We ship finished 100 mm silicon wafers to chip makers in batches of 25, and edge chips and dust on the way cost us money. We need a reusable shipping box for one batch, 100,000 boxes a year.

1. Hold 25 wafers, each 100 mm x 0.525 mm and 9.6 g, touched only at the edge. Each has one 32.5 mm flat, which may lie at any angle.
2. The batch goes from the open box to a tool's indexer in one lift by hand. Indexers take the SEMI E1 pattern: 25 places at 4.76 mm pitch, the first 14.53 mm from an H-bar end face; 143.0 to 143.4 mm long; slot bottoms 101 to 103.5 mm apart at mid-wafer height; rails 61.6 mm apart inside, with an 8 mm wide V notch under place 13.
3. The batch must also tip over into carriers already in use, which have 3.56 mm pins and 3.96 mm holes, 134.5 mm apart lengthwise and 109 mm crosswise.
4. Place 1 always lies at the same end of the box.
5. Closed size at most 180 x 165 x 135 mm; empty mass at most 450 g.
6. No rattling wafers in transit at -20 to 60 °C, nor damage when a bare box falls 80 mm. Our foam-lined cartons take the larger drops.
7. Full boxes stack five high.
8. Gloved hands close it with 80 N at most and open it with 20 N a hand, without tools.
9. Dust stays out; we tape the seam and bag the box. Staff must see the wafers without opening it.
10. It comes apart by hand for washing in ultrapure water and drying at 50 °C.
11. Aim for 6 euros a set, tooling apart.
12. The maker is an injection moulder with a clean room. Its moulds have cold sprues only and no lifters.

## Design

**One lift from box to indexer**

The wafers weigh 25 x 9.6 = 240 g, so weight is a small load. The hard parts are holding thin discs by their edges, whatever the angle of the flat, and handing them over in a standard carrier.

I first consider making the carrier itself the box, with a cover clipped on above and below. But its H-bar end face is the indexer's datum and its length may not pass 143.4 mm, so no sealing rim or catch can stand out at the ends. It would also have two seams. I choose a separate cassette inside a base and cover. The cassette is 143.3 x 125.8 x 107.8 mm without its pins, and the limits leave room for a shell around it.

The seam could lie high, with a deep base and a shallow lid, but then hands could not reach the cassette's flanges. I put it 63.5 mm above the table. With the cover off, the cassette stands 50.8 mm clear of the rim.

All pieces are natural polypropylene. Polycarbonate is clearer, but at the same volume the set would weigh 380 x 1.2 / 0.9 = 507 g, over the limit. Milky PP at 1.6 mm should still show the wafers. The mass also sets the wall: the box's outer area is about 123,000 mm², so the shells weigh roughly 123,000 x 1.6 x 0.0009 = 177 g. A 2.4 mm wall would add 89 g and bring the set to about 469 g.

**Holding a disc with a flat**

Below, each wafer rests on two curved slot bottoms. Their arcs are struck from centres 3.6 mm across and above the wafer's axis, so they meet it at 45 degrees on either side. A V 0.3 mm deep centres the edge. The slots are 1.6 mm wide at mid-height and flare inward by 4 degrees, so a leaning wafer touches the flank with its edge and not its face.

Above, something must press. Foam sheds particles and washes badly. One spring at the top of each wafer fails on the flat, which is 50 - √(50² - 16.25²) = 2.7 mm deep and would take most of the spring's travel. I use two fingers per wafer, with pads 24.3 mm and 29 mm either side of the middle. They stand about 70 degrees apart round the edge, while the flat spans 38, so it can never lie under both. The pads are drawn 3.2 mm into the wafer's circle.

The pads are nearly a full pitch wide, so that they catch a wafer anywhere in its slot. Side by side they would leave next to no steel between them in the mould. I therefore swap short and long fingers from slot to slot: each short finger's pad lies beside its neighbours' narrow leaves, and each long one's beyond the neighbours' tips. The short finger is the stiffer, so the two moments on the spine roughly cancel.

I estimate about 1.5 N on each wafer, 16 times its weight, still to be tested. That makes 25 x 1.5 = 38 N pushing the cover up.

The fingers could be moulded under the cover's roof. They hang clear of it, though, which is an undercut, and there are no lifters. A tired finger would also scrap the whole cover. So the retainer is a separate piece. Four forked clips under the roof grip an upright bow at each of its ends, and it unsnaps for washing or replacement.

**A lid that stays down and comes off straight**

A hinged lid would drag the pads across the wafers' edges, so the cover goes straight down. Tape alone should not hold 38 N for weeks. Each long side of the skirt gets a latch, 65 mm long and 1.2 mm thick between two slits, with windows for two catches. The four catches are 15 mm wide and grip 0.75 mm: 38 / (4 x 15 x 0.75) = 0.84 MPa.

Centred on the latches, the catches would let a turned cover latch too, and its label field would not show which end place 1 is at. I set them and their windows 3 mm towards place 1, alike on both long sides. A turned cover's windows then lie 6 mm off. They have 0.5 mm of play at each side, so 5.5 mm of every catch meets solid latch.

Bending the latch alone would not work. From the slits' top to the window's sill is only 4.75 mm, and 0.75 mm of swing there would take some 200 N. The long wall has to bow instead, so I leave out the sealing tongue for 60 mm behind each latch. I estimate about 15 N to free a latch and 60 N to close a full box.

The windows' sills lie 0.25 mm below the catches when the ledge meets the rim, so the latches click in despite moulding scatter. Pockets in the base are meant to let fingertips in behind the latches' lips.

In a 6 euro set a gasket would add a piece, a material and clamping force, and the seam is taped anyway. The rim runs 3 mm deep into a groove between skirt and tongue, which makes dust turn corners.

**Seating and stacking**

Two channels in the base take the cassette's rails. Cross ribs carry them, ramped shoulders leave 0.3 mm at each side, and square stops leave 0.3 mm at each end. A rib whose top lies 20 mm above the table enters the opening under the H-bar. Turned round, the cassette's closed end lands on that rib and stays 8.5 mm high, so the cover cannot come down far enough to latch. The cover's shoulders stop 0.3 mm above the cassette's flanges.

Cassette, ribs, play and roof make 107.8 + 6.5 + 0.3 + 1.6 = 116.2 mm. Stacking pads bring the height to 122 mm. They enter steps in the feet of the next box, and spurs between them locate it crosswise to about 1 mm.

**Four moulds**

At a minute a shot, 100,000 shots take about 1,700 hours, so one single-cavity tool per piece is enough. Base and cover have their sprues in dimples 0.6 mm deep, where the stub is milled off below the surface. Side slides form the base's pockets and catches and the cover's latches. With no lifters, the latch windows go right through and are formed from outside. The cassette needs a toothed core, two side slides and an end slide. The retainer has no undercuts and needs two plates only.

The clips' beads must strip from the mould, so they are only 0.28 mm deep. Blades behind the legs draw back first and let them bend.

Nothing is bought in. The retainer snaps into the cover, the cassette goes into the base, and the cover is pressed on.

**Check against the brief**

The model does not yet have one change called for below: its spine and roof have not yet been raised.

- Edge contact: met by the slots' flare and the V pads. At mid-height, 35 mm above its seats, a wafer has (1.6 - 0.525) / 2 = 0.54 mm to lean, or about 1 degree, against the flare's 4.
- Indexer pattern: met as drawn, with pitch 4.76 mm, first slot 14.53 mm from the face, length 143.3 mm, slot bottoms 102.2 mm apart at mid-height (limits 101 and 103.5) and an 8 mm wide V notch under place 13. The length is only 0.1 mm inside its upper limit, so it is to be measured on the first mouldings and the mould corrected if need be. The rails are 61.6 mm apart at their narrowest and open to 62.1 mm at the foot as a lead-in.
- Tipping over: met as drawn, with 3.56 mm pins and 3.96 mm holes at 134.5 x 109 mm. That leaves 0.2 mm all round, so the moulded spacing is to be measured too.
- One way round: met. With the cassette turned in the base the cover cannot come down far enough to latch, and a turned cover's windows miss the catches. The label field thus marks the end where place 1 is.
- Size and mass: met, 163.1 x 145.9 x 122 mm over the latch lips, and 380 g, against 180 x 165 x 135 mm and 450 g.
- Rattling: to be tested. PP relaxes, and after long storage near 60 °C I expect only about 0.3 N on a wafer. The retainer is then replaced, but that does not help the batch already in the box. 0.3 N is only 3 times a wafer's weight, so before release it must be set against the shocks in a foam-lined carton, and the fingers redrawn if it falls short.
- 80 mm fall: not met as drawn, since wafers could chip, and to be tested once changed. A wafer brings 0.0096 x 9.81 x 0.08 = 7.5 mJ and has about 3 mm before it meets the fingers' stiff roots, so the fingers must average 2.5 N. Their 1.5 N at 3.2 mm grows to 1.5 x 6.2 / 3.2 = 2.9 N at the roots, which averages only 2.2 N, and less with the flat under one pad. Before release, the spine and the roof over it must go up to give the wafers more travel at the same press; how far has to be worked out for that flat and for relaxed PP, within the 13 mm of height still free. If the roof would then touch the floor of the box above, the stacking pads must rise with it. Latches and clips also need a cold drop test.
- Stacking: the lowest cover carries 4 x 0.62 x 9.81 = 24 N on four pads, a small load; to be confirmed warm.
- Hand forces: to be tested. There is only about 6 mm behind the latch's lip. Whether a gloved fingertip gets a hold there isn't shown; if not, the base's pockets must be deepened.
- Dust: to be tested. On a full box the shells flex, and I expect the ledge to lift by up to 0.75 mm. The rim stays in its groove, but the 60 mm behind each latch have no tongue, and there only the tape keeps dust out. It must be wide enough to span the finger pockets. The box is not airtight.
- Seeing the wafers: the walls are translucent; to be confirmed on moulded samples.
- Washing: base, cassette and cover come apart by hand; how easily the retainer leaves its clips is to be tested. Water and drying: met, as PP takes up next to no water and, unloaded, bears about 100 °C, against 50.
- Price: not costed. One material and no bought parts serve it, but the four shots, the milling and the assembly must be priced against the 6 euros before release.

Other trade-offs: an empty box's cover has 0.25 mm of play. The catches' undersides slope 8 degrees and hold by friction of at least tan 8° = 0.14. Should it be less, each latch is pushed out with at most 38 / 2 x 0.14 = 2.7 N, against about 15 N to free it. The base's band is thicker than the walls and may show slight sink.

design.py (build123d, millimetres) builds the pieces and their assembly, and ends with product, the parts list, where each made piece names the folder of its shop programs. Its other words: bodies: what moves as one, the first standing still; joins: how the copies of a body hold; joints: a tree, each at 0 in the pose drawn; after: joints that move first; holds_by: the pair that keeps a setting, or hand, or load; stops: copies that meet at the end of a range; order: each copy with the way it comes from, and how far; show: about six seconds of the product at work; comes_out: pulls right out; limbs: a latch, tab or flap that bends as part of its piece; carries: the load of its use; yearly: how many are made in a year; spec: the ratings, loads, sizes and flows of such a product.

FILE: design.py
"""Shipping box for 25 wafers of 100 mm: base, cassette, cover and spring retainer, all moulded in natural PP."""

from math import acos, atan, degrees, radians, sqrt, tan

from build123d import *


WALL = 1.6
DRAFT = 0.6  # on ribs, slots and other faces that must stay nearly upright
SHUT_OFF = 3  # where steel shuts on steel
CORNER, ROUND, COVE = 4, 2.4, 0.8  # upright corners, outside edges and inside edges of the shells
DIMPLE_BALL, DIMPLE_DEPTH = 15.875, 0.6  # gate dimples of base and cover

# Wafer slots to SEMI E1, 100 mm
WAFER_R = 50
SLOTS, PITCH, FIRST_SLOT = 25, 4.76, 14.53
SLOT_W, SLOT_Y, SLOT_FLARE = 1.6, 51.1, 4  # slot bottom at the height of the wafers' axis
SEAT_VEE, VEE_FLAT = 0.3, 0.3  # the seats' shallow V, and the flat at the root of every V
SLOT_X = [(k - (SLOTS - 1) / 2) * PITCH for k in range(SLOTS)]

# Seam and latches; X and Y are measured from the middle throughout
SKIRT_X, SKIRT_Y, SKIRT_R, SKIRT_H, SKIRT_DRAFT = 81.4, 72.3, 7.5, 9, 1
SEAM_PLAY, SEAM_DRAFT, SEAM_LEAD = 0.25, 2.5, 0.3  # the skirt's inside tapers from this play at its edge to none at the rim's top
SEAT_Z = 63.5  # the rim is carried up to the cover's ledge
TONGUE_X, TONGUE_T, TONGUE_H, TONGUE_PLAY, TONGUE_DRAFT = 30, 1.5, 3, 0.1, 12
LATCH_X, LATCH_T, LATCH_R, SLIT, LIP_PROUD, LIP_H = 32.5, 1.2, 1.5, 1, 0.5, 1.2
CATCH_X, CATCH_W, WINDOW_H, SILL_DROP = (-13, 19), 15, 2.8, 5  # set towards place 1, so that a turned cover does not latch
CATCH_GRIP, CATCH_DRAW, CATCH_RAMP = 0.75, 8, 30  # the catch's underside slopes, so that the latch slides on and off it under load
SILL_ROOM = 0.25  # the window's sill goes this far past the catch before the ledge meets the rim

# Base, from the floor
TUB_X, TUB_Y, TUB_DRAFT = 76.5, 69.2, 2.5
BAND_X, BAND_Y, BAND_Z0, BAND_Z1, BEAD = 80.7, 71.6, 32.5, 48.5, 1.6
RIM_T = 1.3
RECESS_X, RECESS_DRAFT, RECESS_Y, SLOPE_Z0, SLOPE_Z1 = 35.5, 2, 64, 10, 30
POCKET_X, POCKET_Z, POST_Z = 33.5, 37, 54
CHANNEL_Y0, CHANNEL_Y1, CHANNEL_DRAFT, FLOOR_Z = 29.2, 38.7, 6, 6.8
DISH_X, DISH_R, DISH_Z = 65, 100, 3.6
STEP_X, STEP_Z = 60.3, 3.2
RIB_X, RIB_T, RAIL_Z = (-62, -32, 32, 62), 1.2, 6.5
KEY_T, KEY_Z, RAIL_PLAY = 2, 9.3, 0.3  # key rib in the rail's notch, and play at the other ribs' shoulders
GUIDE_Y, GUIDE_Z, STOP_Y = 40, 12.4, 33.2  # where the shoulders' ramps end, and the rails' end stops
WAY_X, WAY_Z = 66, 20  # rib under the H-bar
SPUR_X, SPUR_PLAY = 66, 0.9  # spurs under the steps

# Cover, from its seat on the rim
HOOD_X, HOOD_Y, HOOD_DRAFT, HOOD_H = 77.4, 68.8, 4, 58.5
PAD_X, PAD_Y, PAD_DRAFT = 61.3, 41.5, 5
SHOULDER_Z, STRIP_Z, STRIP_Y, STRIP_RAMP = 52.7, 55, 52, 3
ARCH_R, CROWN_Z, ARCH_X, LEDGE_Z = 59.5, 54, 68, 47.5
LABEL_X, LABEL_SIZE, LABEL_H = 51, (14, 40), 0.3
GATE_RING_R, GATE_RING_W = 6.5, 1.2  # raised ring round the gate dimple
FORK_Y, FORK_W, FORK_T, FORK_NOSE = 14.4, 16, 1.3, 2  # clips for the retainer
FORK_BEAD, FORK_BACK, FORK_PINCH = 0.28, 50, 0.02  # the bead is as deep as will strip from the mould

# Cassette, from the underside of its rails
END_X, CASSETTE_H, AXIS_Z = SLOT_X[-1] + FIRST_SLOT, 107.8, 52.5
SEAT_SHIFT = 3.6  # seats are arcs about a point this far over and beyond the axis: they meet the wafer at 45 degrees
SEAT_R = WAFER_R + SEAT_SHIFT * sqrt(2)
TIP_R, SIDE_R, POST_T, SIDE_X, TOOTH_ROUND = 47.4, 57.4, 2.6, 61, 6
FLUTE_W, FLUTE_DEPTH = 2.4, 1
RAIL_Y, RAIL_T = 30.8, 3.2
RAIL_LEAD, NOTCH = 5, 4  # lead-in of the rails and their notch at slot 13
FLANGE_Y, FLANGE_T, FLANGE_X, FLANGE_CUT = 62.9, 3, 70.6, (61, 57.5)
FIELD_Y, FIELD_SIZE, FIELD_DEPTH = 58, (118, 7), 0.4
PIN_X, PIN_Y, PIN_D, PIN_H, HOLE_D = 67.25, 54.5, 3.56, 4.3, 3.96
PLATE_T, PLATE_Z, EAR_Y, EAR_Z, WING_Z, EAR_R = 2.4, 94, 53.5, 59.5, 28, 3
BAR_Z0, BAR_Z1, GUSSET_Y, GUSSET_Z, BAR_T, BAR_PROUD = 32, 62, 32.5, 86, 3.2, 2.8
PIPS, PIP_W, PIP_H = 18, 1.6, 3  # small gussets along the crossbar

# Retainer, from the wafers' axis
BOW_X, BOW_T, BOW_H = 62.2, 2.2, 6
SPINE_Y, SPINE_Z, SPINE_T, LAND_W = 6, 56, 2.3, 2
BACK = (SPINE_Y, SPINE_Z), (19.5, 48.9), (32.5, 36.3)  # the arc of the fingers' backs
FINGERS = (24.3, 2.1), (29, 2.7)  # the short and the long one: middle of the pad, thickness at the root
FINGER_W, FINGER_DRAFT, NECK_T = 3.7, 3.2, 1.4
GRIP_L, GRIP_TILT, VEE_DEPTH, PRELOAD = 3.6, 8, 1.8, 3.2  # the preload is more than the 2.7 depth of a SEMI M1 flat

WAFER_Z = RAIL_Z + AXIS_Z
ROOF_R, ROOF_Z = ARCH_R - WALL, SEAT_Z + CROWN_Z - ARCH_R - WAFER_Z  # the roof's inside, from the wafers' axis
RIM_X, RIM_Y, RIM_R = (size - WALL - SEAM_PLAY for size in (SKIRT_X, SKIRT_Y, SKIRT_R))
CATCH_Z, SILL_Y = SEAT_Z - SILL_DROP, RIM_Y + SILL_DROP * tan(radians(SEAM_DRAFT))
POCKET_TOP = CATCH_Z - 0.2
FAR = 100  # past every piece


def lean(height, angle):
    return height * tan(radians(angle))


def slab(x, y, z0, z1, draft, corner=0, at=(0, 0)):
    """A block of half sizes x, y at z0 that narrows by its draft on the way to z1."""
    with BuildPart() as block:
        with BuildSketch():
            Rectangle(2 * x, 2 * y)
        extrude(amount=abs(z1 - z0), taper=draft)
        if corner:
            fillet([e for e in block.edges() if abs(e.tangent_at().Z) > 0.9], corner)
    return block.part.moved(Location((*at, z0), (180 if z1 < z0 else 0, 0, 0)))


def prism(points, plane=Plane.YZ, reach=FAR):
    """A polygon drawn out to both sides of its plane; a third number rounds that corner."""
    with BuildPart() as bar:
        with BuildSketch(plane) as outline:
            Polygon(*[p[:2] for p in points], align=None)
            for p in points:
                if len(p) == 3:
                    fillet(outline.vertices().sort_by_distance(p[:2])[0], p[2])
        extrude(amount=reach, both=True)
    return bar.part


def mirrored(points):
    """Half an outline, completed by its mirror image."""
    return points + [(-p[0], *p[1:]) for p in reversed(points)]


def barrel(radius, z, reach=FAR):
    """A cylinder along X, its seam on the side that no piece uses."""
    return Solid.make_cylinder(radius, 2 * reach, Plane((-reach, 0, z), z_dir=(1, 0, 0), x_dir=(0, 0, -1 if z < 0 else 1)))


def both_sides(part, plane=Plane.XZ):
    return [part, part.mirror(plane)]


def sharp_edges(part, convex):
    """The edges at which two faces meet at an outside (or inside) angle."""
    sides = {}
    for face in part.faces():
        for edge in face.edges():
            sides.setdefault(edge, []).append(face)
    found = ShapeList()
    for edge, faces in sides.items():
        if len(faces) == 2:
            a, b = (face.normal_at(edge @ 0.5) for face in faces)
            if a.get_angle(b) > 10 and part.is_inside(edge @ 0.5 + (a - b).normalized() * 0.05) != convex:
                found.append(edge)
    return found


def dimple(z, up, inset):
    """The dimple in which the sprue is cut off, sunk into a face at z that looks up (1) or down (-1)."""
    centre = Location((0, 0, z + up * (DIMPLE_BALL / 2 - DIMPLE_DEPTH)), (90, 0, 90))
    return Solid.make_sphere(DIMPLE_BALL / 2 + inset).moved(centre)


def recess(inset, top):
    """The hollow between two feet: up the rail channel, along the slope and up behind the latch."""
    y0, y1 = CHANNEL_Y1 - inset, RECESS_Y - inset
    z0, z1 = SLOPE_Z0 + inset / 2, SLOPE_Z1 + inset / 2
    with BuildPart() as hollow:
        add(prism([(y0, 0), (y0 + lean(z0, TUB_DRAFT), z0, CORNER + inset), (y1, z1, CORNER - inset), (y1 + lean(top - z1, 1), top), (FAR, top), (FAR, 0)]))
        add(slab(RECESS_X + inset, 2 * FAR, 0, SEAT_Z, RECESS_DRAFT), mode=Mode.INTERSECT)
        fillet([e for e in sharp_edges(hollow.part, True) if 1 < e.center().Z < top - 0.1 and e.center().Y < TUB_Y], COVE + inset)
    return hollow.part


def tub(inset):
    """The base below its band: the outside, or with an inset of one wall the room in it."""
    with BuildPart() as form:
        add(slab(TUB_X - inset, TUB_Y - inset, BAND_Z0 + WALL, inset, TUB_DRAFT, CORNER - inset))
        add(both_sides(recess(inset, BAND_Z0 + WALL)), mode=Mode.SUBTRACT)
        add(slab(FAR, CHANNEL_Y0 + inset, 0, FLOOR_Z + inset, CHANNEL_DRAFT), mode=Mode.SUBTRACT)
        # Steps in the feet take the stacking pads of the box below
        for at in GridLocations(2 * FAR, 2 * FAR, 2, 2).locations:
            add(slab(FAR - STEP_X + inset, FAR - CHANNEL_Y1 + 1 + inset, 0, STEP_Z + inset, PAD_DRAFT).moved(at), mode=Mode.SUBTRACT)
        fillet(sharp_edges(form.part, False), COVE + inset)
        fillet([e for e in sharp_edges(form.part, True) if e.center().Z < BAND_Z0], ROUND - inset)
        add(barrel(DISH_R - inset, DISH_Z + DISH_R) & slab(DISH_X - inset, CHANNEL_Y0 - 2, FLOOR_Z + inset + 0.5, 0, 15))
        add(dimple(DISH_Z, -1, inset), mode=Mode.SUBTRACT)
    return form.part


def hood(inset):
    """The cover above its skirt: the outside, or with an inset of one wall the room in it."""
    top, ledge, shoulder = HOOD_H - inset, LEDGE_Z - inset, SHOULDER_Z - inset
    with BuildSketch(Plane.YZ) as valley:
        Polygon(*mirrored([(PAD_Y + inset - lean(top, PAD_DRAFT), 0), (PAD_Y + inset, top)]), align=None)
        with Locations((0, CROWN_Z - ARCH_R)):
            Circle(ARCH_R - inset, mode=Mode.SUBTRACT)
        with Locations((0, ledge)):
            Rectangle(2 * PAD_Y - 10, top - ledge, align=(Align.CENTER, Align.MIN))
        fillet(valley.vertices().group_by(Axis.Y)[0], COVE + inset)
        fillet(valley.vertices().filter_by_position(Axis.Y, ledge - 0.1, ledge + 0.1), CORNER - inset)
    with BuildPart() as shoulders:
        y = STRIP_Y - inset / 3
        add(prism(mirrored([(y, STRIP_Z - inset, ROUND - inset), (y + STRIP_RAMP, shoulder, COVE + inset), (FAR, shoulder), (FAR, FAR)])))
        add(slab(PAD_X + inset, FAR, top, 0, PAD_DRAFT), mode=Mode.INTERSECT)
    with BuildPart() as crown:
        add(barrel(ARCH_R - inset, CROWN_Z - ARCH_R) & slab(ARCH_X - inset + lean(4, PAD_DRAFT), FAR, ledge - 4, HOOD_H, PAD_DRAFT))
        fillet(crown.edges().filter_by(GeomType.LINE, reverse=True), ROUND - inset)
    with BuildPart() as form:
        add(slab(HOOD_X - inset, HOOD_Y - inset, 0, top, HOOD_DRAFT, CORNER - inset))
        extrude(valley.sketch, amount=FAR, both=True, mode=Mode.SUBTRACT)
        add(shoulders.part, mode=Mode.SUBTRACT)
        fillet(sharp_edges(form.part, False), COVE + inset)
        fillet([e for e in sharp_edges(form.part, True) if e.center().Z > 1], ROUND - inset)
        add(crown.part)
        add(dimple(CROWN_Z, 1, inset), mode=Mode.SUBTRACT)
    return form.part


def finger_pocket():
    """The pocket behind the latch; its roof runs out under the catches."""
    with BuildPart() as pocket:
        with BuildSketch():
            RectangleRounded(2 * POCKET_X, POCKET_TOP - POCKET_Z, 1.5)
        extrude(amount=SKIRT_Y + 0.5 - RECESS_Y, taper=DRAFT)
    return pocket.part.moved(Location((0, SKIRT_Y + 1, (POCKET_Z + POCKET_TOP) / 2), (90, 0, 0)))


def rib(outline, plane, offset, thick=RIB_T):
    """An upright rib in the base with draft, set off from the middle across its plane."""
    half, at = ((thick / 2, FAR), (offset, 0)) if plane == Plane.YZ else ((FAR, thick / 2), (0, offset))
    return prism(outline, plane) & slab(*half, 0, WAY_Z + 1, DRAFT, at=at)


def cassette_ribs():
    """All that locates the cassette in the base."""
    # Cross ribs carry the rails and lead them in by a ramped shoulder; the taller middle one enters their notches
    y0, guide = CHANNEL_Y0 + 0.4, RAIL_Y + RAIL_T + RAIL_PLAY
    bed = [(y0, 1), (GUIDE_Y, 1), (GUIDE_Y - 0.2, GUIDE_Z), (guide + 0.05, RAIL_Z + 1.2), (guide, RAIL_Z), (y0, RAIL_Z)]
    ribs = [rib(bed, Plane.YZ, x) for x in RIB_X] + [rib([(y0, 1), (GUIDE_Y, 1), (GUIDE_Y, KEY_Z), (y0 + 0.1, KEY_Z)], Plane.YZ, 0, KEY_T)]
    # Square stops at both ends of the rails take knocks along the box
    for way, x in ((1, END_X + RAIL_PLAY), (-1, end_x(0) - RAIL_PLAY)):
        ribs.append(rib([(x - way * 0.1, 1), (x + way * 0.05, KEY_Z), (way * TUB_X, GUIDE_Z + 4), (way * TUB_X, 1)], Plane.XZ, STOP_Y))
    # One rib enters the opening under the H-bar: turned round, the cassette lands on it with its end wall
    one_way = rib([(WAY_X, FLOOR_Z), (WAY_X + 0.5, WAY_Z, 1), (TUB_X, WAY_Z), (TUB_X, FLOOR_Z)], Plane.XZ, 0)
    return [one_way, *(side for one in ribs for side in both_sides(one))]


def make_base():
    """The tub with its feet, rail channels, band, rim and catches."""
    spread = lean(SEAT_Z - BAND_Z1, SKIRT_DRAFT)
    root, tip, under = RIM_Y - 0.1, SILL_Y + CATCH_GRIP, CATCH_Z + lean(CATCH_GRIP, CATCH_DRAW)
    catch = prism([(root, CATCH_Z - lean(SILL_Y - root, CATCH_DRAW)), (tip, under), (tip, under + 0.4), (root, under + 0.4 + lean(tip - root, 90 - CATCH_RAMP))], reach=CATCH_W / 2)
    spur = prism([(CHANNEL_Y1 - 4, 0.5), (PAD_Y - SPUR_PLAY - 0.3, 0.5, 1), (PAD_Y - SPUR_PLAY, STEP_Z + 1), (CHANNEL_Y1 - 4, STEP_Z + 1)])
    spur &= slab(RIB_T / 2, FAR, STEP_Z + 1, 0, DRAFT)
    with BuildPart() as room:
        add(slab(RIM_X - RIM_T, RIM_Y - RIM_T, SEAT_Z, BAND_Z0 + WALL, DRAFT, RIM_R - RIM_T))
        add(both_sides(recess(WALL, POCKET_TOP + WALL)), mode=Mode.SUBTRACT)
        add(tub(WALL))
        add(cassette_ribs(), mode=Mode.SUBTRACT)
    with BuildPart() as bead:
        add(slab(SKIRT_X, SKIRT_Y, BAND_Z1 - BEAD, BAND_Z1, 0, SKIRT_R))
        fillet(sharp_edges(bead.part, True), BEAD / 2 - 0.1)
    with BuildPart() as base:
        add(slab(BAND_X, BAND_Y, BAND_Z1 - BEAD / 2, BAND_Z0, TUB_DRAFT, SKIRT_R - 0.5))
        fillet(base.edges().group_by(Axis.Z)[0], WALL - 0.4)
        # The band runs on as a lip in front of each recess
        add(both_sides(recess(0, POCKET_Z - WALL) & slab(FAR, TUB_Y, BAND_Z0, SEAT_Z, TUB_DRAFT)), mode=Mode.SUBTRACT)
        add([tub(0), bead.part, slab(RIM_X + spread, RIM_Y + spread, BAND_Z1, SEAT_Z, SKIRT_DRAFT, RIM_R + spread)])
        chamfer(base.edges().group_by(Axis.Z)[-1], SEAM_LEAD)
        # A post on either side of each finger pocket stands flush with the bead
        with GridLocations(2 * POCKET_X + WALL, 0, 2, 1):
            add([slab(WALL / 2 + 0.4, SKIRT_Y + 0.1, BAND_Z1 - BEAD / 2, z, SKIRT_DRAFT, 0.6) for z in (POCKET_Z - WALL, POST_Z)])
        # Two ramped catches on the rim over each finger pocket
        with Locations(*((x, 0) for x in CATCH_X)):
            add(both_sides(catch))
        # Spurs under the steps stand between the pads of the box below
        with Locations((-SPUR_X, 0), (SPUR_X, 0)):
            add(both_sides(spur))
        add([room.part, *both_sides(finger_pocket())], mode=Mode.SUBTRACT)
    return base.part


def latch_openings():
    """A slit at each end of a latch and a window for each catch: all lie below the ledge, where the tape covers them."""
    with BuildPart() as openings:
        add(prism([(LATCH_X - 2, -SKIRT_H - 1), (LATCH_X - 2, -SKIRT_H), (LATCH_X, -SKIRT_H, LATCH_R), (LATCH_X, -SLIT / 2, 0.4),
                   (LATCH_X + SLIT, -SLIT / 2, 0.4), (LATCH_X + SLIT, -SKIRT_H - 1)], Plane.XZ, WALL).moved(Location((0, RIM_Y + WALL - 0.2))))
        mirror(about=Plane.YZ)
        # The catches' seats go right through the latch, since the shop has no lifters
        with BuildSketch(Plane.XZ.offset(0.2 - RIM_Y)), Locations(*((x, WINDOW_H / 2 - SILL_DROP - SILL_ROOM) for x in CATCH_X)):
            RectangleRounded(CATCH_W + 1, WINDOW_H, 0.4)
        extrude(amount=-2 * WALL)
        mirror(about=Plane.XZ)
    return openings.part


def under_roof(outline, y, width):
    """An outline of (x, depth below the roof) points, bent along the arch; from the wafers' axis."""
    with BuildPart() as arch:
        with BuildSketch(Plane.XY.offset(ROOF_Z)):
            Polygon(*[(x, ROOF_R - depth) for x, depth in outline], align=None)
        revolve(axis=Axis((0, 0, ROOF_Z), (1, 0, 0)), revolution_arc=180)
        add(slab(FAR, width / 2, ROOF_R + 1, WAFER_R / 2, DRAFT, at=(0, y)), mode=Mode.INTERSECT)
    return arch.part


def fork_leg():
    """One leg of a clip that hangs from the roof and snaps under the retainer's bow."""
    face, crest = BOW_T / 2 - FORK_PINCH, BOW_H + 0.05 + lean(FORK_BEAD, 90 - FORK_BACK)
    inner, tip = face - lean(BOW_H, DRAFT), crest + FORK_NOSE
    outline = [(inner, -0.5), (face, BOW_H + 0.05), (face - FORK_BEAD, crest), (face - FORK_BEAD, crest + 0.2), (face + 0.25, tip),
               (inner + FORK_T - lean(tip, DRAFT), tip), (inner + FORK_T, -0.5)]
    return under_roof(outline, FORK_Y, FORK_W).moved(Location((0, 0, WAFER_Z - SEAT_Z)))


def make_cover():
    """The hood with its stacking pads, skirt, two latches and the clips for the retainer."""
    spread, flare = lean(SKIRT_H, SKIRT_DRAFT), lean(SKIRT_H, SEAM_DRAFT)
    with BuildPart() as marks:
        add(slab(LABEL_SIZE[0] / 2, LABEL_SIZE[1] / 2, LEDGE_Z, HOOD_H, 3, 2, at=(LABEL_X, 0)))
        with BuildSketch(Plane.XY.offset(LEDGE_Z)):
            Circle(GATE_RING_R)
            Circle(GATE_RING_R - GATE_RING_W, mode=Mode.SUBTRACT)
        extrude(amount=HOOD_H - LEDGE_Z)
        add(barrel(ARCH_R + LABEL_H, CROWN_Z - ARCH_R), mode=Mode.INTERSECT)
    # In the middle of each long side the skirt is thinned to a latch, with a rounded lip for the fingertips along its edge
    back, edge = RIM_Y + LATCH_T, SKIRT_Y + spread + LIP_PROUD
    thinning = prism([(back - lean(WALL, SEAM_DRAFT), WALL), (back + flare, -SKIRT_H), (FAR, -SKIRT_H), (FAR, WALL)], reach=LATCH_X + SLIT / 2)
    lip = prism([(back, -SKIRT_H), (edge, -SKIRT_H), (edge - 0.05, LIP_H - SKIRT_H, LIP_PROUD), (back, LIP_H - SKIRT_H + 0.5)], reach=LATCH_X + SLIT / 2)
    # The rim runs in a groove between the skirt and a tongue, which backs the slits but leaves the wall between them free to bow
    face = RIM_T + TONGUE_PLAY
    with BuildPart() as tongue:
        add(slab(RIM_X - face, RIM_Y - face, 0, -TONGUE_H, TONGUE_DRAFT, RIM_R - face))
        add(slab(RIM_X - face - TONGUE_T + 0.05, RIM_Y - face - TONGUE_T + 0.05, -TONGUE_H, 0, DRAFT, RIM_R - face - TONGUE_T), mode=Mode.SUBTRACT)
        add(slab(TONGUE_X, FAR, -TONGUE_H, 0, PAD_DRAFT), mode=Mode.SUBTRACT)
    with BuildPart() as cover:
        add(slab(SKIRT_X + spread, SKIRT_Y + spread, -SKIRT_H, WALL, SKIRT_DRAFT, SKIRT_R))
        fillet(cover.edges().group_by(Axis.Z)[-1], WALL)
        add([hood(0), marks.part])
        fillet([e for e in sharp_edges(cover.part, False) if e.center().Z < 2 * WALL], COVE)
        add(both_sides(thinning), mode=Mode.SUBTRACT)
        add(both_sides(lip))
        add(slab(RIM_X + flare, RIM_Y + flare, -SKIRT_H, 0, SEAM_DRAFT, RIM_R + flare), mode=Mode.SUBTRACT)
        chamfer(cover.faces().sort_by(Axis.Z)[0].inner_wires()[0].edges(), SEAM_LEAD)
        add([hood(WALL), latch_openings()], mode=Mode.SUBTRACT)
        add(tongue.part)
        with Locations((-BOW_X, 0), (BOW_X, 0)):
            add([leg for side in both_sides(fork_leg()) for leg in both_sides(side, Plane.YZ)])
    return cover.part


def bowl(radius, rail_y, z0=0, rail_draft=0, reach=FAR):
    """The cassette's section: up a rail, round the seat and up the side with draft."""
    knee = rail_y + lean(20, rail_draft)
    start = degrees(acos((knee + SEAT_SHIFT) / radius))
    with BuildPart() as body:
        with BuildSketch(Plane.YZ):
            with BuildLine():
                arc = CenterArc((-SEAT_SHIFT, AXIS_Z + SEAT_SHIFT), radius, -start, start - DRAFT)
                top = (arc @ 1).X + lean(CASSETTE_H - (arc @ 1).Y, DRAFT)
                Polyline(arc @ 1, (top, CASSETTE_H), (0, CASSETTE_H), (0, z0), (rail_y, z0), arc @ 0)
            make_face()
            mirror(about=Plane.YZ)
        extrude(amount=reach, both=True)
    return body.part


def seat_ring(outline):
    """An outline of (x, radius) points, turned down about the seat's centre from where the side begins."""
    centre = Location((0, -SEAT_SHIFT, AXIS_Z + SEAT_SHIFT), (-DRAFT, 0, 0))
    with BuildPart() as ring:
        with BuildSketch() as section:
            Polygon(*mirrored(outline), align=None)
        revolve(axis=Axis.X, revolution_arc=-60)
        extrude(section.sketch, amount=CASSETTE_H - FLANGE_T - AXIS_Z - SEAT_SHIFT - 1, dir=(0, 0, 1))
    return ring.part.moved(centre)


def slot():
    """One side of a wafer slot: flared and drafted above, following the seat below, whose V centres the wafer."""
    grow, flare = lean(CASSETTE_H - AXIS_Z, DRAFT), lean(SLOT_Y - RAIL_Y + 3, SLOT_FLARE)
    with BuildPart() as seat:
        add(seat_ring([(SLOT_W / 2 + 0.05 + lean(12, SLOT_FLARE), SEAT_R - 12), (SLOT_W / 2 + 0.05, SEAT_R - SEAT_VEE), (VEE_FLAT / 2, SEAT_R)]))
        add(slab(PITCH, 6, AXIS_Z + SEAT_SHIFT, CASSETTE_H, 0, at=(0, SLOT_Y - 2.5)))
    with BuildPart() as groove:
        with BuildSketch():
            Polygon(*mirrored([(SLOT_W / 2 + grow + flare, RAIL_Y - 3 + grow), (SLOT_W / 2 + grow, SLOT_Y + grow)]), align=None)
        extrude(amount=CASSETTE_H - RAIL_LEAD, taper=DRAFT)
    return groove.part.moved(Location((0, 0, CASSETTE_H), (0, 180, 0))) & seat.part


def end_x(z):
    """The outer face of the full end wall, with draft both ways from its top edge."""
    return -END_X + lean(abs(PLATE_Z - z), DRAFT)


def flange_bar():
    """The section of a top flange, with draft on its underside."""
    inner, under = TIP_R - SEAT_SHIFT + 1, CASSETTE_H - FLANGE_T
    return prism([(inner, under - 0.5), (FLANGE_Y, under), (FLANGE_Y, CASSETTE_H), (inner, CASSETTE_H)])


def bar_window():
    """The opening under the H-bar."""
    with BuildPart() as window:
        with BuildSketch():
            RectangleRounded(2 * BAR_Z0, 2 * RAIL_Y + 1.2, 2)
        extrude(amount=BAR_PROUD + PLATE_T + 2.5, taper=1)
    return window.part.moved(Location((END_X + 1, 0, 0), (0, -90, 0)))


def make_cassette():
    """The open carrier with 25 slots, to SEMI E1."""
    post, web = bowl(TIP_R + POST_T, RAIL_Y + RAIL_T, reach=END_X), END_X - BAR_PROUD
    tip_y = TIP_R - SEAT_SHIFT
    wing = prism([(END_X - PLATE_T - 0.5, RAIL_Y), (END_X, RAIL_Y), (END_X, EAR_Y + 1), (END_X - PLATE_T, EAR_Y + 1)], Plane.XY, 2 * FAR)
    with BuildPart() as flange:
        add(flange_bar())
        add(prism(mirrored([(FLANGE_X + 0.3, tip_y), (FLANGE_X, FLANGE_CUT[1], 1), (FLANGE_CUT[0], FLANGE_Y, 2)]), Plane.XY, 2 * FAR), mode=Mode.INTERSECT)
        with BuildSketch(Plane.XY.offset(CASSETTE_H)), Locations((0, FIELD_Y)):
            RectangleRounded(*FIELD_SIZE, 1.5)
        extrude(amount=-FIELD_DEPTH, mode=Mode.SUBTRACT)
    with BuildPart() as h_bar:
        add(prism([(web, BAR_Z1 + FAR), (web, RAIL_LEAD), (web - PLATE_T - 0.4, RAIL_LEAD), (web - PLATE_T - 0.4 + lean(BAR_Z1 + FAR, DRAFT), BAR_Z1 + FAR)], Plane.XZ) & post)
        add(prism(mirrored([(GUSSET_Y, BAR_Z1, 2), (tip_y + 1, GUSSET_Z), (FAR, GUSSET_Z), (FAR, 2 * FAR)])), mode=Mode.SUBTRACT)
        # The crossbar's face and the wings are the datum on the indexer, 14.53 from slot 1
        add(slab(BAR_T / 2, tip_y + 1, 0, BAR_PROUD, 2).moved(Location((web, 0, AXIS_Z), (0, 90, 0))))
        with Locations((0, 0, AXIS_Z)), GridLocations(0, PITCH, 1, PIPS):
            add(prism([(web - 1, 0), (END_X - 0.5, 0), (END_X - 0.5, BAR_T / 2 + 0.5), (web - 1, BAR_T / 2 + PIP_H)], Plane.XZ, PIP_W / 2))
    with BuildPart() as flute:
        add(seat_ring([(FLUTE_W / 5, SIDE_R - FLUTE_DEPTH), (FLUTE_W * 0.8, SIDE_R + FLUTE_DEPTH)]))
        split(bisect_by=Plane.XZ.offset(-RAIL_Y - RAIL_T), keep=Keep.BOTTOM)
    with BuildPart() as cassette:
        add(bowl(SIDE_R, RAIL_Y + RAIL_T) & prism(mirrored([(SIDE_X, -FLANGE_Y), (SIDE_X + 1, 0), (SIDE_X, FLANGE_Y)]), Plane.XY, 2 * FAR))
        add([post, *both_sides(flange.part)])
        # Upright robot flanges: wings at the H-bar, ears at the end wall
        for side, low in ((wing, WING_Z), (wing.mirror(Plane.YZ), EAR_Z)):
            add(both_sides(side & prism([(RAIL_Y + 2, low - 5), (EAR_Y, low, EAR_R), (EAR_Y, PLATE_Z - 0.7, EAR_R), (RAIL_Y + 2, PLATE_Z)])))
        add(bowl(TIP_R, RAIL_Y, RAIL_LEAD, DRAFT), mode=Mode.SUBTRACT)
        # The full end wall at one end, the H-bar at the other
        add(prism([(-FAR, RAIL_LEAD), (end_x(RAIL_LEAD) + PLATE_T, RAIL_LEAD), (end_x(PLATE_Z) + PLATE_T, PLATE_Z), (-FAR, PLATE_Z)], Plane.XZ) & post)
        add(h_bar.part)
        add(prism([(-FAR, 0), *((end_x(z), z) for z in (0, PLATE_Z, CASSETTE_H)), (-FAR, CASSETTE_H)], Plane.XZ), mode=Mode.SUBTRACT)
        add([bar_window(), slab(FAR, RAIL_Y + lean(RAIL_LEAD, SHUT_OFF), 0, RAIL_LEAD, SHUT_OFF)], mode=Mode.SUBTRACT)
        add(prism([(-NOTCH, 0), (NOTCH, 0), (0, NOTCH, 0.6)], Plane.XZ), mode=Mode.SUBTRACT)
        # The teeth's tops are rounded to lead the wafers in
        add(prism(mirrored([(tip_y - 1, CASSETTE_H - 14), (tip_y + 1.2, CASSETTE_H - 1.1, TOOTH_ROUND), (SLOT_Y + 2, CASSETTE_H + 0.3)]), reach=SLOT_X[-1]), mode=Mode.SUBTRACT)
        with GridLocations(PITCH, 0, SLOTS, 1):
            add(both_sides(slot()), mode=Mode.SUBTRACT)
        # Flutes core out the roots of the teeth
        with GridLocations(PITCH, 0, SLOTS - 1, 1):
            add(both_sides(flute.part), mode=Mode.SUBTRACT)
        # Transfer pins on one flange, holes in the other
        with Locations((-PIN_X, -PIN_Y, CASSETTE_H), (PIN_X, -PIN_Y, CASSETTE_H)):
            Cone(PIN_D / 2, PIN_D / 2 - lean(PIN_H, 2), PIN_H, align=(Align.CENTER, Align.CENTER, Align.MIN))
        chamfer(cassette.edges().group_by(Axis.Z)[-1], 0.6)
        with Locations((-PIN_X, PIN_Y, CASSETTE_H), (PIN_X, PIN_Y, CASSETTE_H)):
            Hole(HOLE_D / 2, FLANGE_T + 1)
    return cassette.part


def arched(points, reach):
    """All that lies under an arc through three points and under its mirror image, drawn out along X."""
    with BuildPart() as body:
        with BuildSketch(Plane.YZ):
            with BuildLine():
                ThreePointArc(*points)
                Polyline(points[0], (0, points[0][1]), (0, 0), (points[2][0], 0), points[2])
            make_face()
            mirror(about=Plane.YZ)
        extrude(amount=reach, both=True)
    return body.part


def finger(grip_y, root_t):
    """A tapering leaf that ends in a V pad a whole pitch wide, tilted to lie along the wafer's edge when bent."""
    back = Edge.make_three_point_arc(*BACK).trim(0, (grip_y - SPINE_Y) / (BACK[2][0] - SPINE_Y))
    under = [back @ t + (back % t).rotate(Axis.Z, -90) * (root_t + (NECK_T - root_t) * t) for t in (0, 0.5, 1)]
    grip_z = sqrt((WAFER_R - PRELOAD) ** 2 - grip_y**2)
    vee = prism(mirrored([(PITCH, 8), (PITCH, -VEE_DEPTH), (PITCH / 2, -VEE_DEPTH), (VEE_FLAT / 2, 0)]), Plane.XZ, 2 * GRIP_L)
    with BuildPart() as pad:
        add(slab(PITCH / 2, GRIP_L / 2, grip_z + 7, grip_z - 7, DRAFT, at=(0, grip_y)))
        add(vee.moved(Location((0, grip_y, grip_z), (-degrees(atan(grip_y / grip_z)) - GRIP_TILT, 0, 0))), mode=Mode.INTERSECT)
    with BuildPart() as leaf:
        add(slab(FINGER_W / 2, (grip_y - LAND_W - 1) / 2, SPINE_Z, grip_z, FINGER_DRAFT, at=(0, (grip_y + LAND_W + 1) / 2)))
        add(arched([(p.X, p.Y) for p in under], PITCH), mode=Mode.SUBTRACT)
        add(pad.part)
        add(arched(BACK, PITCH), mode=Mode.INTERSECT)
    return leaf.part


def make_retainer():
    """A spine under the roof's crown, with two opposed spring fingers for each wafer and a bow at each end."""
    short, long = (finger(*sizes) for sizes in FINGERS)
    bow = under_roof(mirrored([(BOW_T / 2 - lean(BOW_H, DRAFT), 0), (BOW_T / 2, BOW_H)]), 0, 2 * FORK_Y + FORK_W)
    with BuildPart() as retainer:
        # Two lands bear on the roof, clear of its dimple
        add(both_sides(slab(BOW_X, LAND_W / 2, SPINE_Z, ROOF_R, SHUT_OFF, at=(0, SPINE_Y - LAND_W / 2))))
        add(barrel(ROOF_R, ROOF_Z), mode=Mode.INTERSECT)
        add(slab(BOW_X, SPINE_Y, SPINE_Z, SPINE_Z - BOW_H, DRAFT))
        add([slab(BOW_X - BOW_T / 2, FAR, SPINE_Z - BOW_H, SPINE_Z - SPINE_T, 10), barrel(ROOF_R - BOW_H, ROOF_Z)], mode=Mode.SUBTRACT)
        with Locations((-BOW_X, 0), (BOW_X, 0)):
            add(bow)
        # Opposed fingers balance each other, and the wafer's flat can lie under one pad only; short and long change sides from slot to slot
        with Locations([Location((x, 0), 180 * k) for k, x in enumerate(SLOT_X)]):
            add([short, long.mirror(Plane.XZ)])
    return retainer.part


if __name__ == "__main__":
    assembly = Compound(children=[
        Location((0, 0, 0)) * make_base(),  # Base-1
        Location((0, 0, RAIL_Z)) * make_cassette(),  # Cassette-1
        Location((0, 0, SEAT_Z)) * make_cover(),  # Cover-1
        Location((0, 0, WAFER_Z)) * make_retainer(),  # Retainer-1
    ])

FROSTED, MILKY = "frosted clear plastic", "milky white plastic"  # all four are the same uncoloured PP, clearer where it is thin
COVER_LIFT, CASSETTE_LIFT, LATCH_SWING = 130, 60, 10.5
LATCHES = {"front latch": -1, "back latch": 1}
SPREAD, SPRUNG = dict.fromkeys(LATCHES, LATCH_SWING), dict.fromkeys(LATCHES, 0)
product = {
    "name": "25-slot wafer shipping box, 100 mm",
    "yearly": 100000,
    "pieces": {
        "Base": {"folder": "base", "material": "PP", "finish": FROSTED},
        "Cassette": {"folder": "cassette", "material": "PP", "finish": MILKY},
        "Cover": {"folder": "cover", "material": "PP", "finish": FROSTED},
        "Retainer": {"folder": "retainer", "material": "PP", "finish": MILKY},
    },
    "bodies": {"base": ["Base-1"], "cassette": ["Cassette-1"], "cover": ["Cover-1", "Retainer-1"]},
    "joins": [["Retainer-1", "Cover-1", "snap"]],
    # A latch lets go at about 15 N; most of its swing is the long wall bowing out, not the latch bending
    "limbs": [{"name": name, "of": "Cover-1", "at": [0, side * RIM_Y, SEAT_Z + WALL / 2], "axis": [side, 0, 0], "range": [0, LATCH_SWING],
               "box": [[-LATCH_X - SLIT / 2, min(side * RIM_Y, side * FAR), -SKIRT_H - 1], [LATCH_X + SLIT / 2, max(side * RIM_Y, side * FAR), WALL + 1]]}
              for name, side in LATCHES.items()],
    "joints": [
        # Shut, the cover is held by its latches on the catches; only once they are free does the hand hold it
        {"name": "cover lift", "type": "slide", "on": "base", "moves": "cover", "at": [0, 0, SEAT_Z], "axis": [0, 0, 1], "range": [0, COVER_LIFT],
         "comes_out": True, "after": SPREAD, "holds_by": "hand"},
        {"name": "cassette lift", "type": "slide", "on": "base", "moves": "cassette", "at": [0, 0, RAIL_Z], "axis": [0, 0, 1], "range": [0, CASSETTE_LIFT],
         "comes_out": True, "after": {"cover lift": COVER_LIFT}, "holds_by": "hand"},
    ],
    "stops": [{"joint": "cover lift", "at": 0, "between": ["Cover-1", "Base-1"]}, {"joint": "cassette lift", "at": 0, "between": ["Cassette-1", "Base-1"]}],
    "order": [
        {"put": ["Base-1"]},
        {"put": ["Cassette-1"], "from": [0, 0, 1], "travel": CASSETTE_LIFT},
        {"group": "lid", "steps": [{"put": ["Cover-1"]}, {"put": ["Retainer-1"], "from": [0, 0, -1], "travel": 65}]},
        {"put": ["@lid"], "from": [0, 0, 1], "travel": 70},
    ],
    "show": [
        {"move": SPREAD, "seconds": 0.4},
        {"move": {"cover lift": SKIRT_H}, "seconds": 0.3},
        {"move": {"cover lift": COVER_LIFT, **SPRUNG}, "seconds": 1.2},
        {"move": {"cassette lift": CASSETTE_LIFT}, "seconds": 1.2},
        {"move": {"cassette lift": 0}, "seconds": 1.1},
        {"move": {"cover lift": SKIRT_H, **SPREAD}, "seconds": 1.2},
        {"move": {"cover lift": 0}, "seconds": 0.3},
        {"move": SPRUNG, "seconds": 0.3},
    ],
    # Four full boxes on top; 25 wafers (2.4 N) and the fingers' press (38 N), which returns inside the box through roof and latches
    "carries": [{"on": ["Cover-1"], "newtons": 25}, {"on": ["Cassette-1"], "newtons": 40.4}],
    # The pieces are dry in use, and wetted only when they are washed apart
    "spec": {"size": [163, 146, 122], "grams": 380, "wafer": 2 * WAFER_R, "range_c": [-20, 60], "celsius": [-20, 60],
             "wetted": ["Base-1", "Cassette-1", "Cover-1", "Retainer-1"], "meets": ["ultrapure water"], "mates": [["Cassette-1", "wafer slots 100"]]},
}
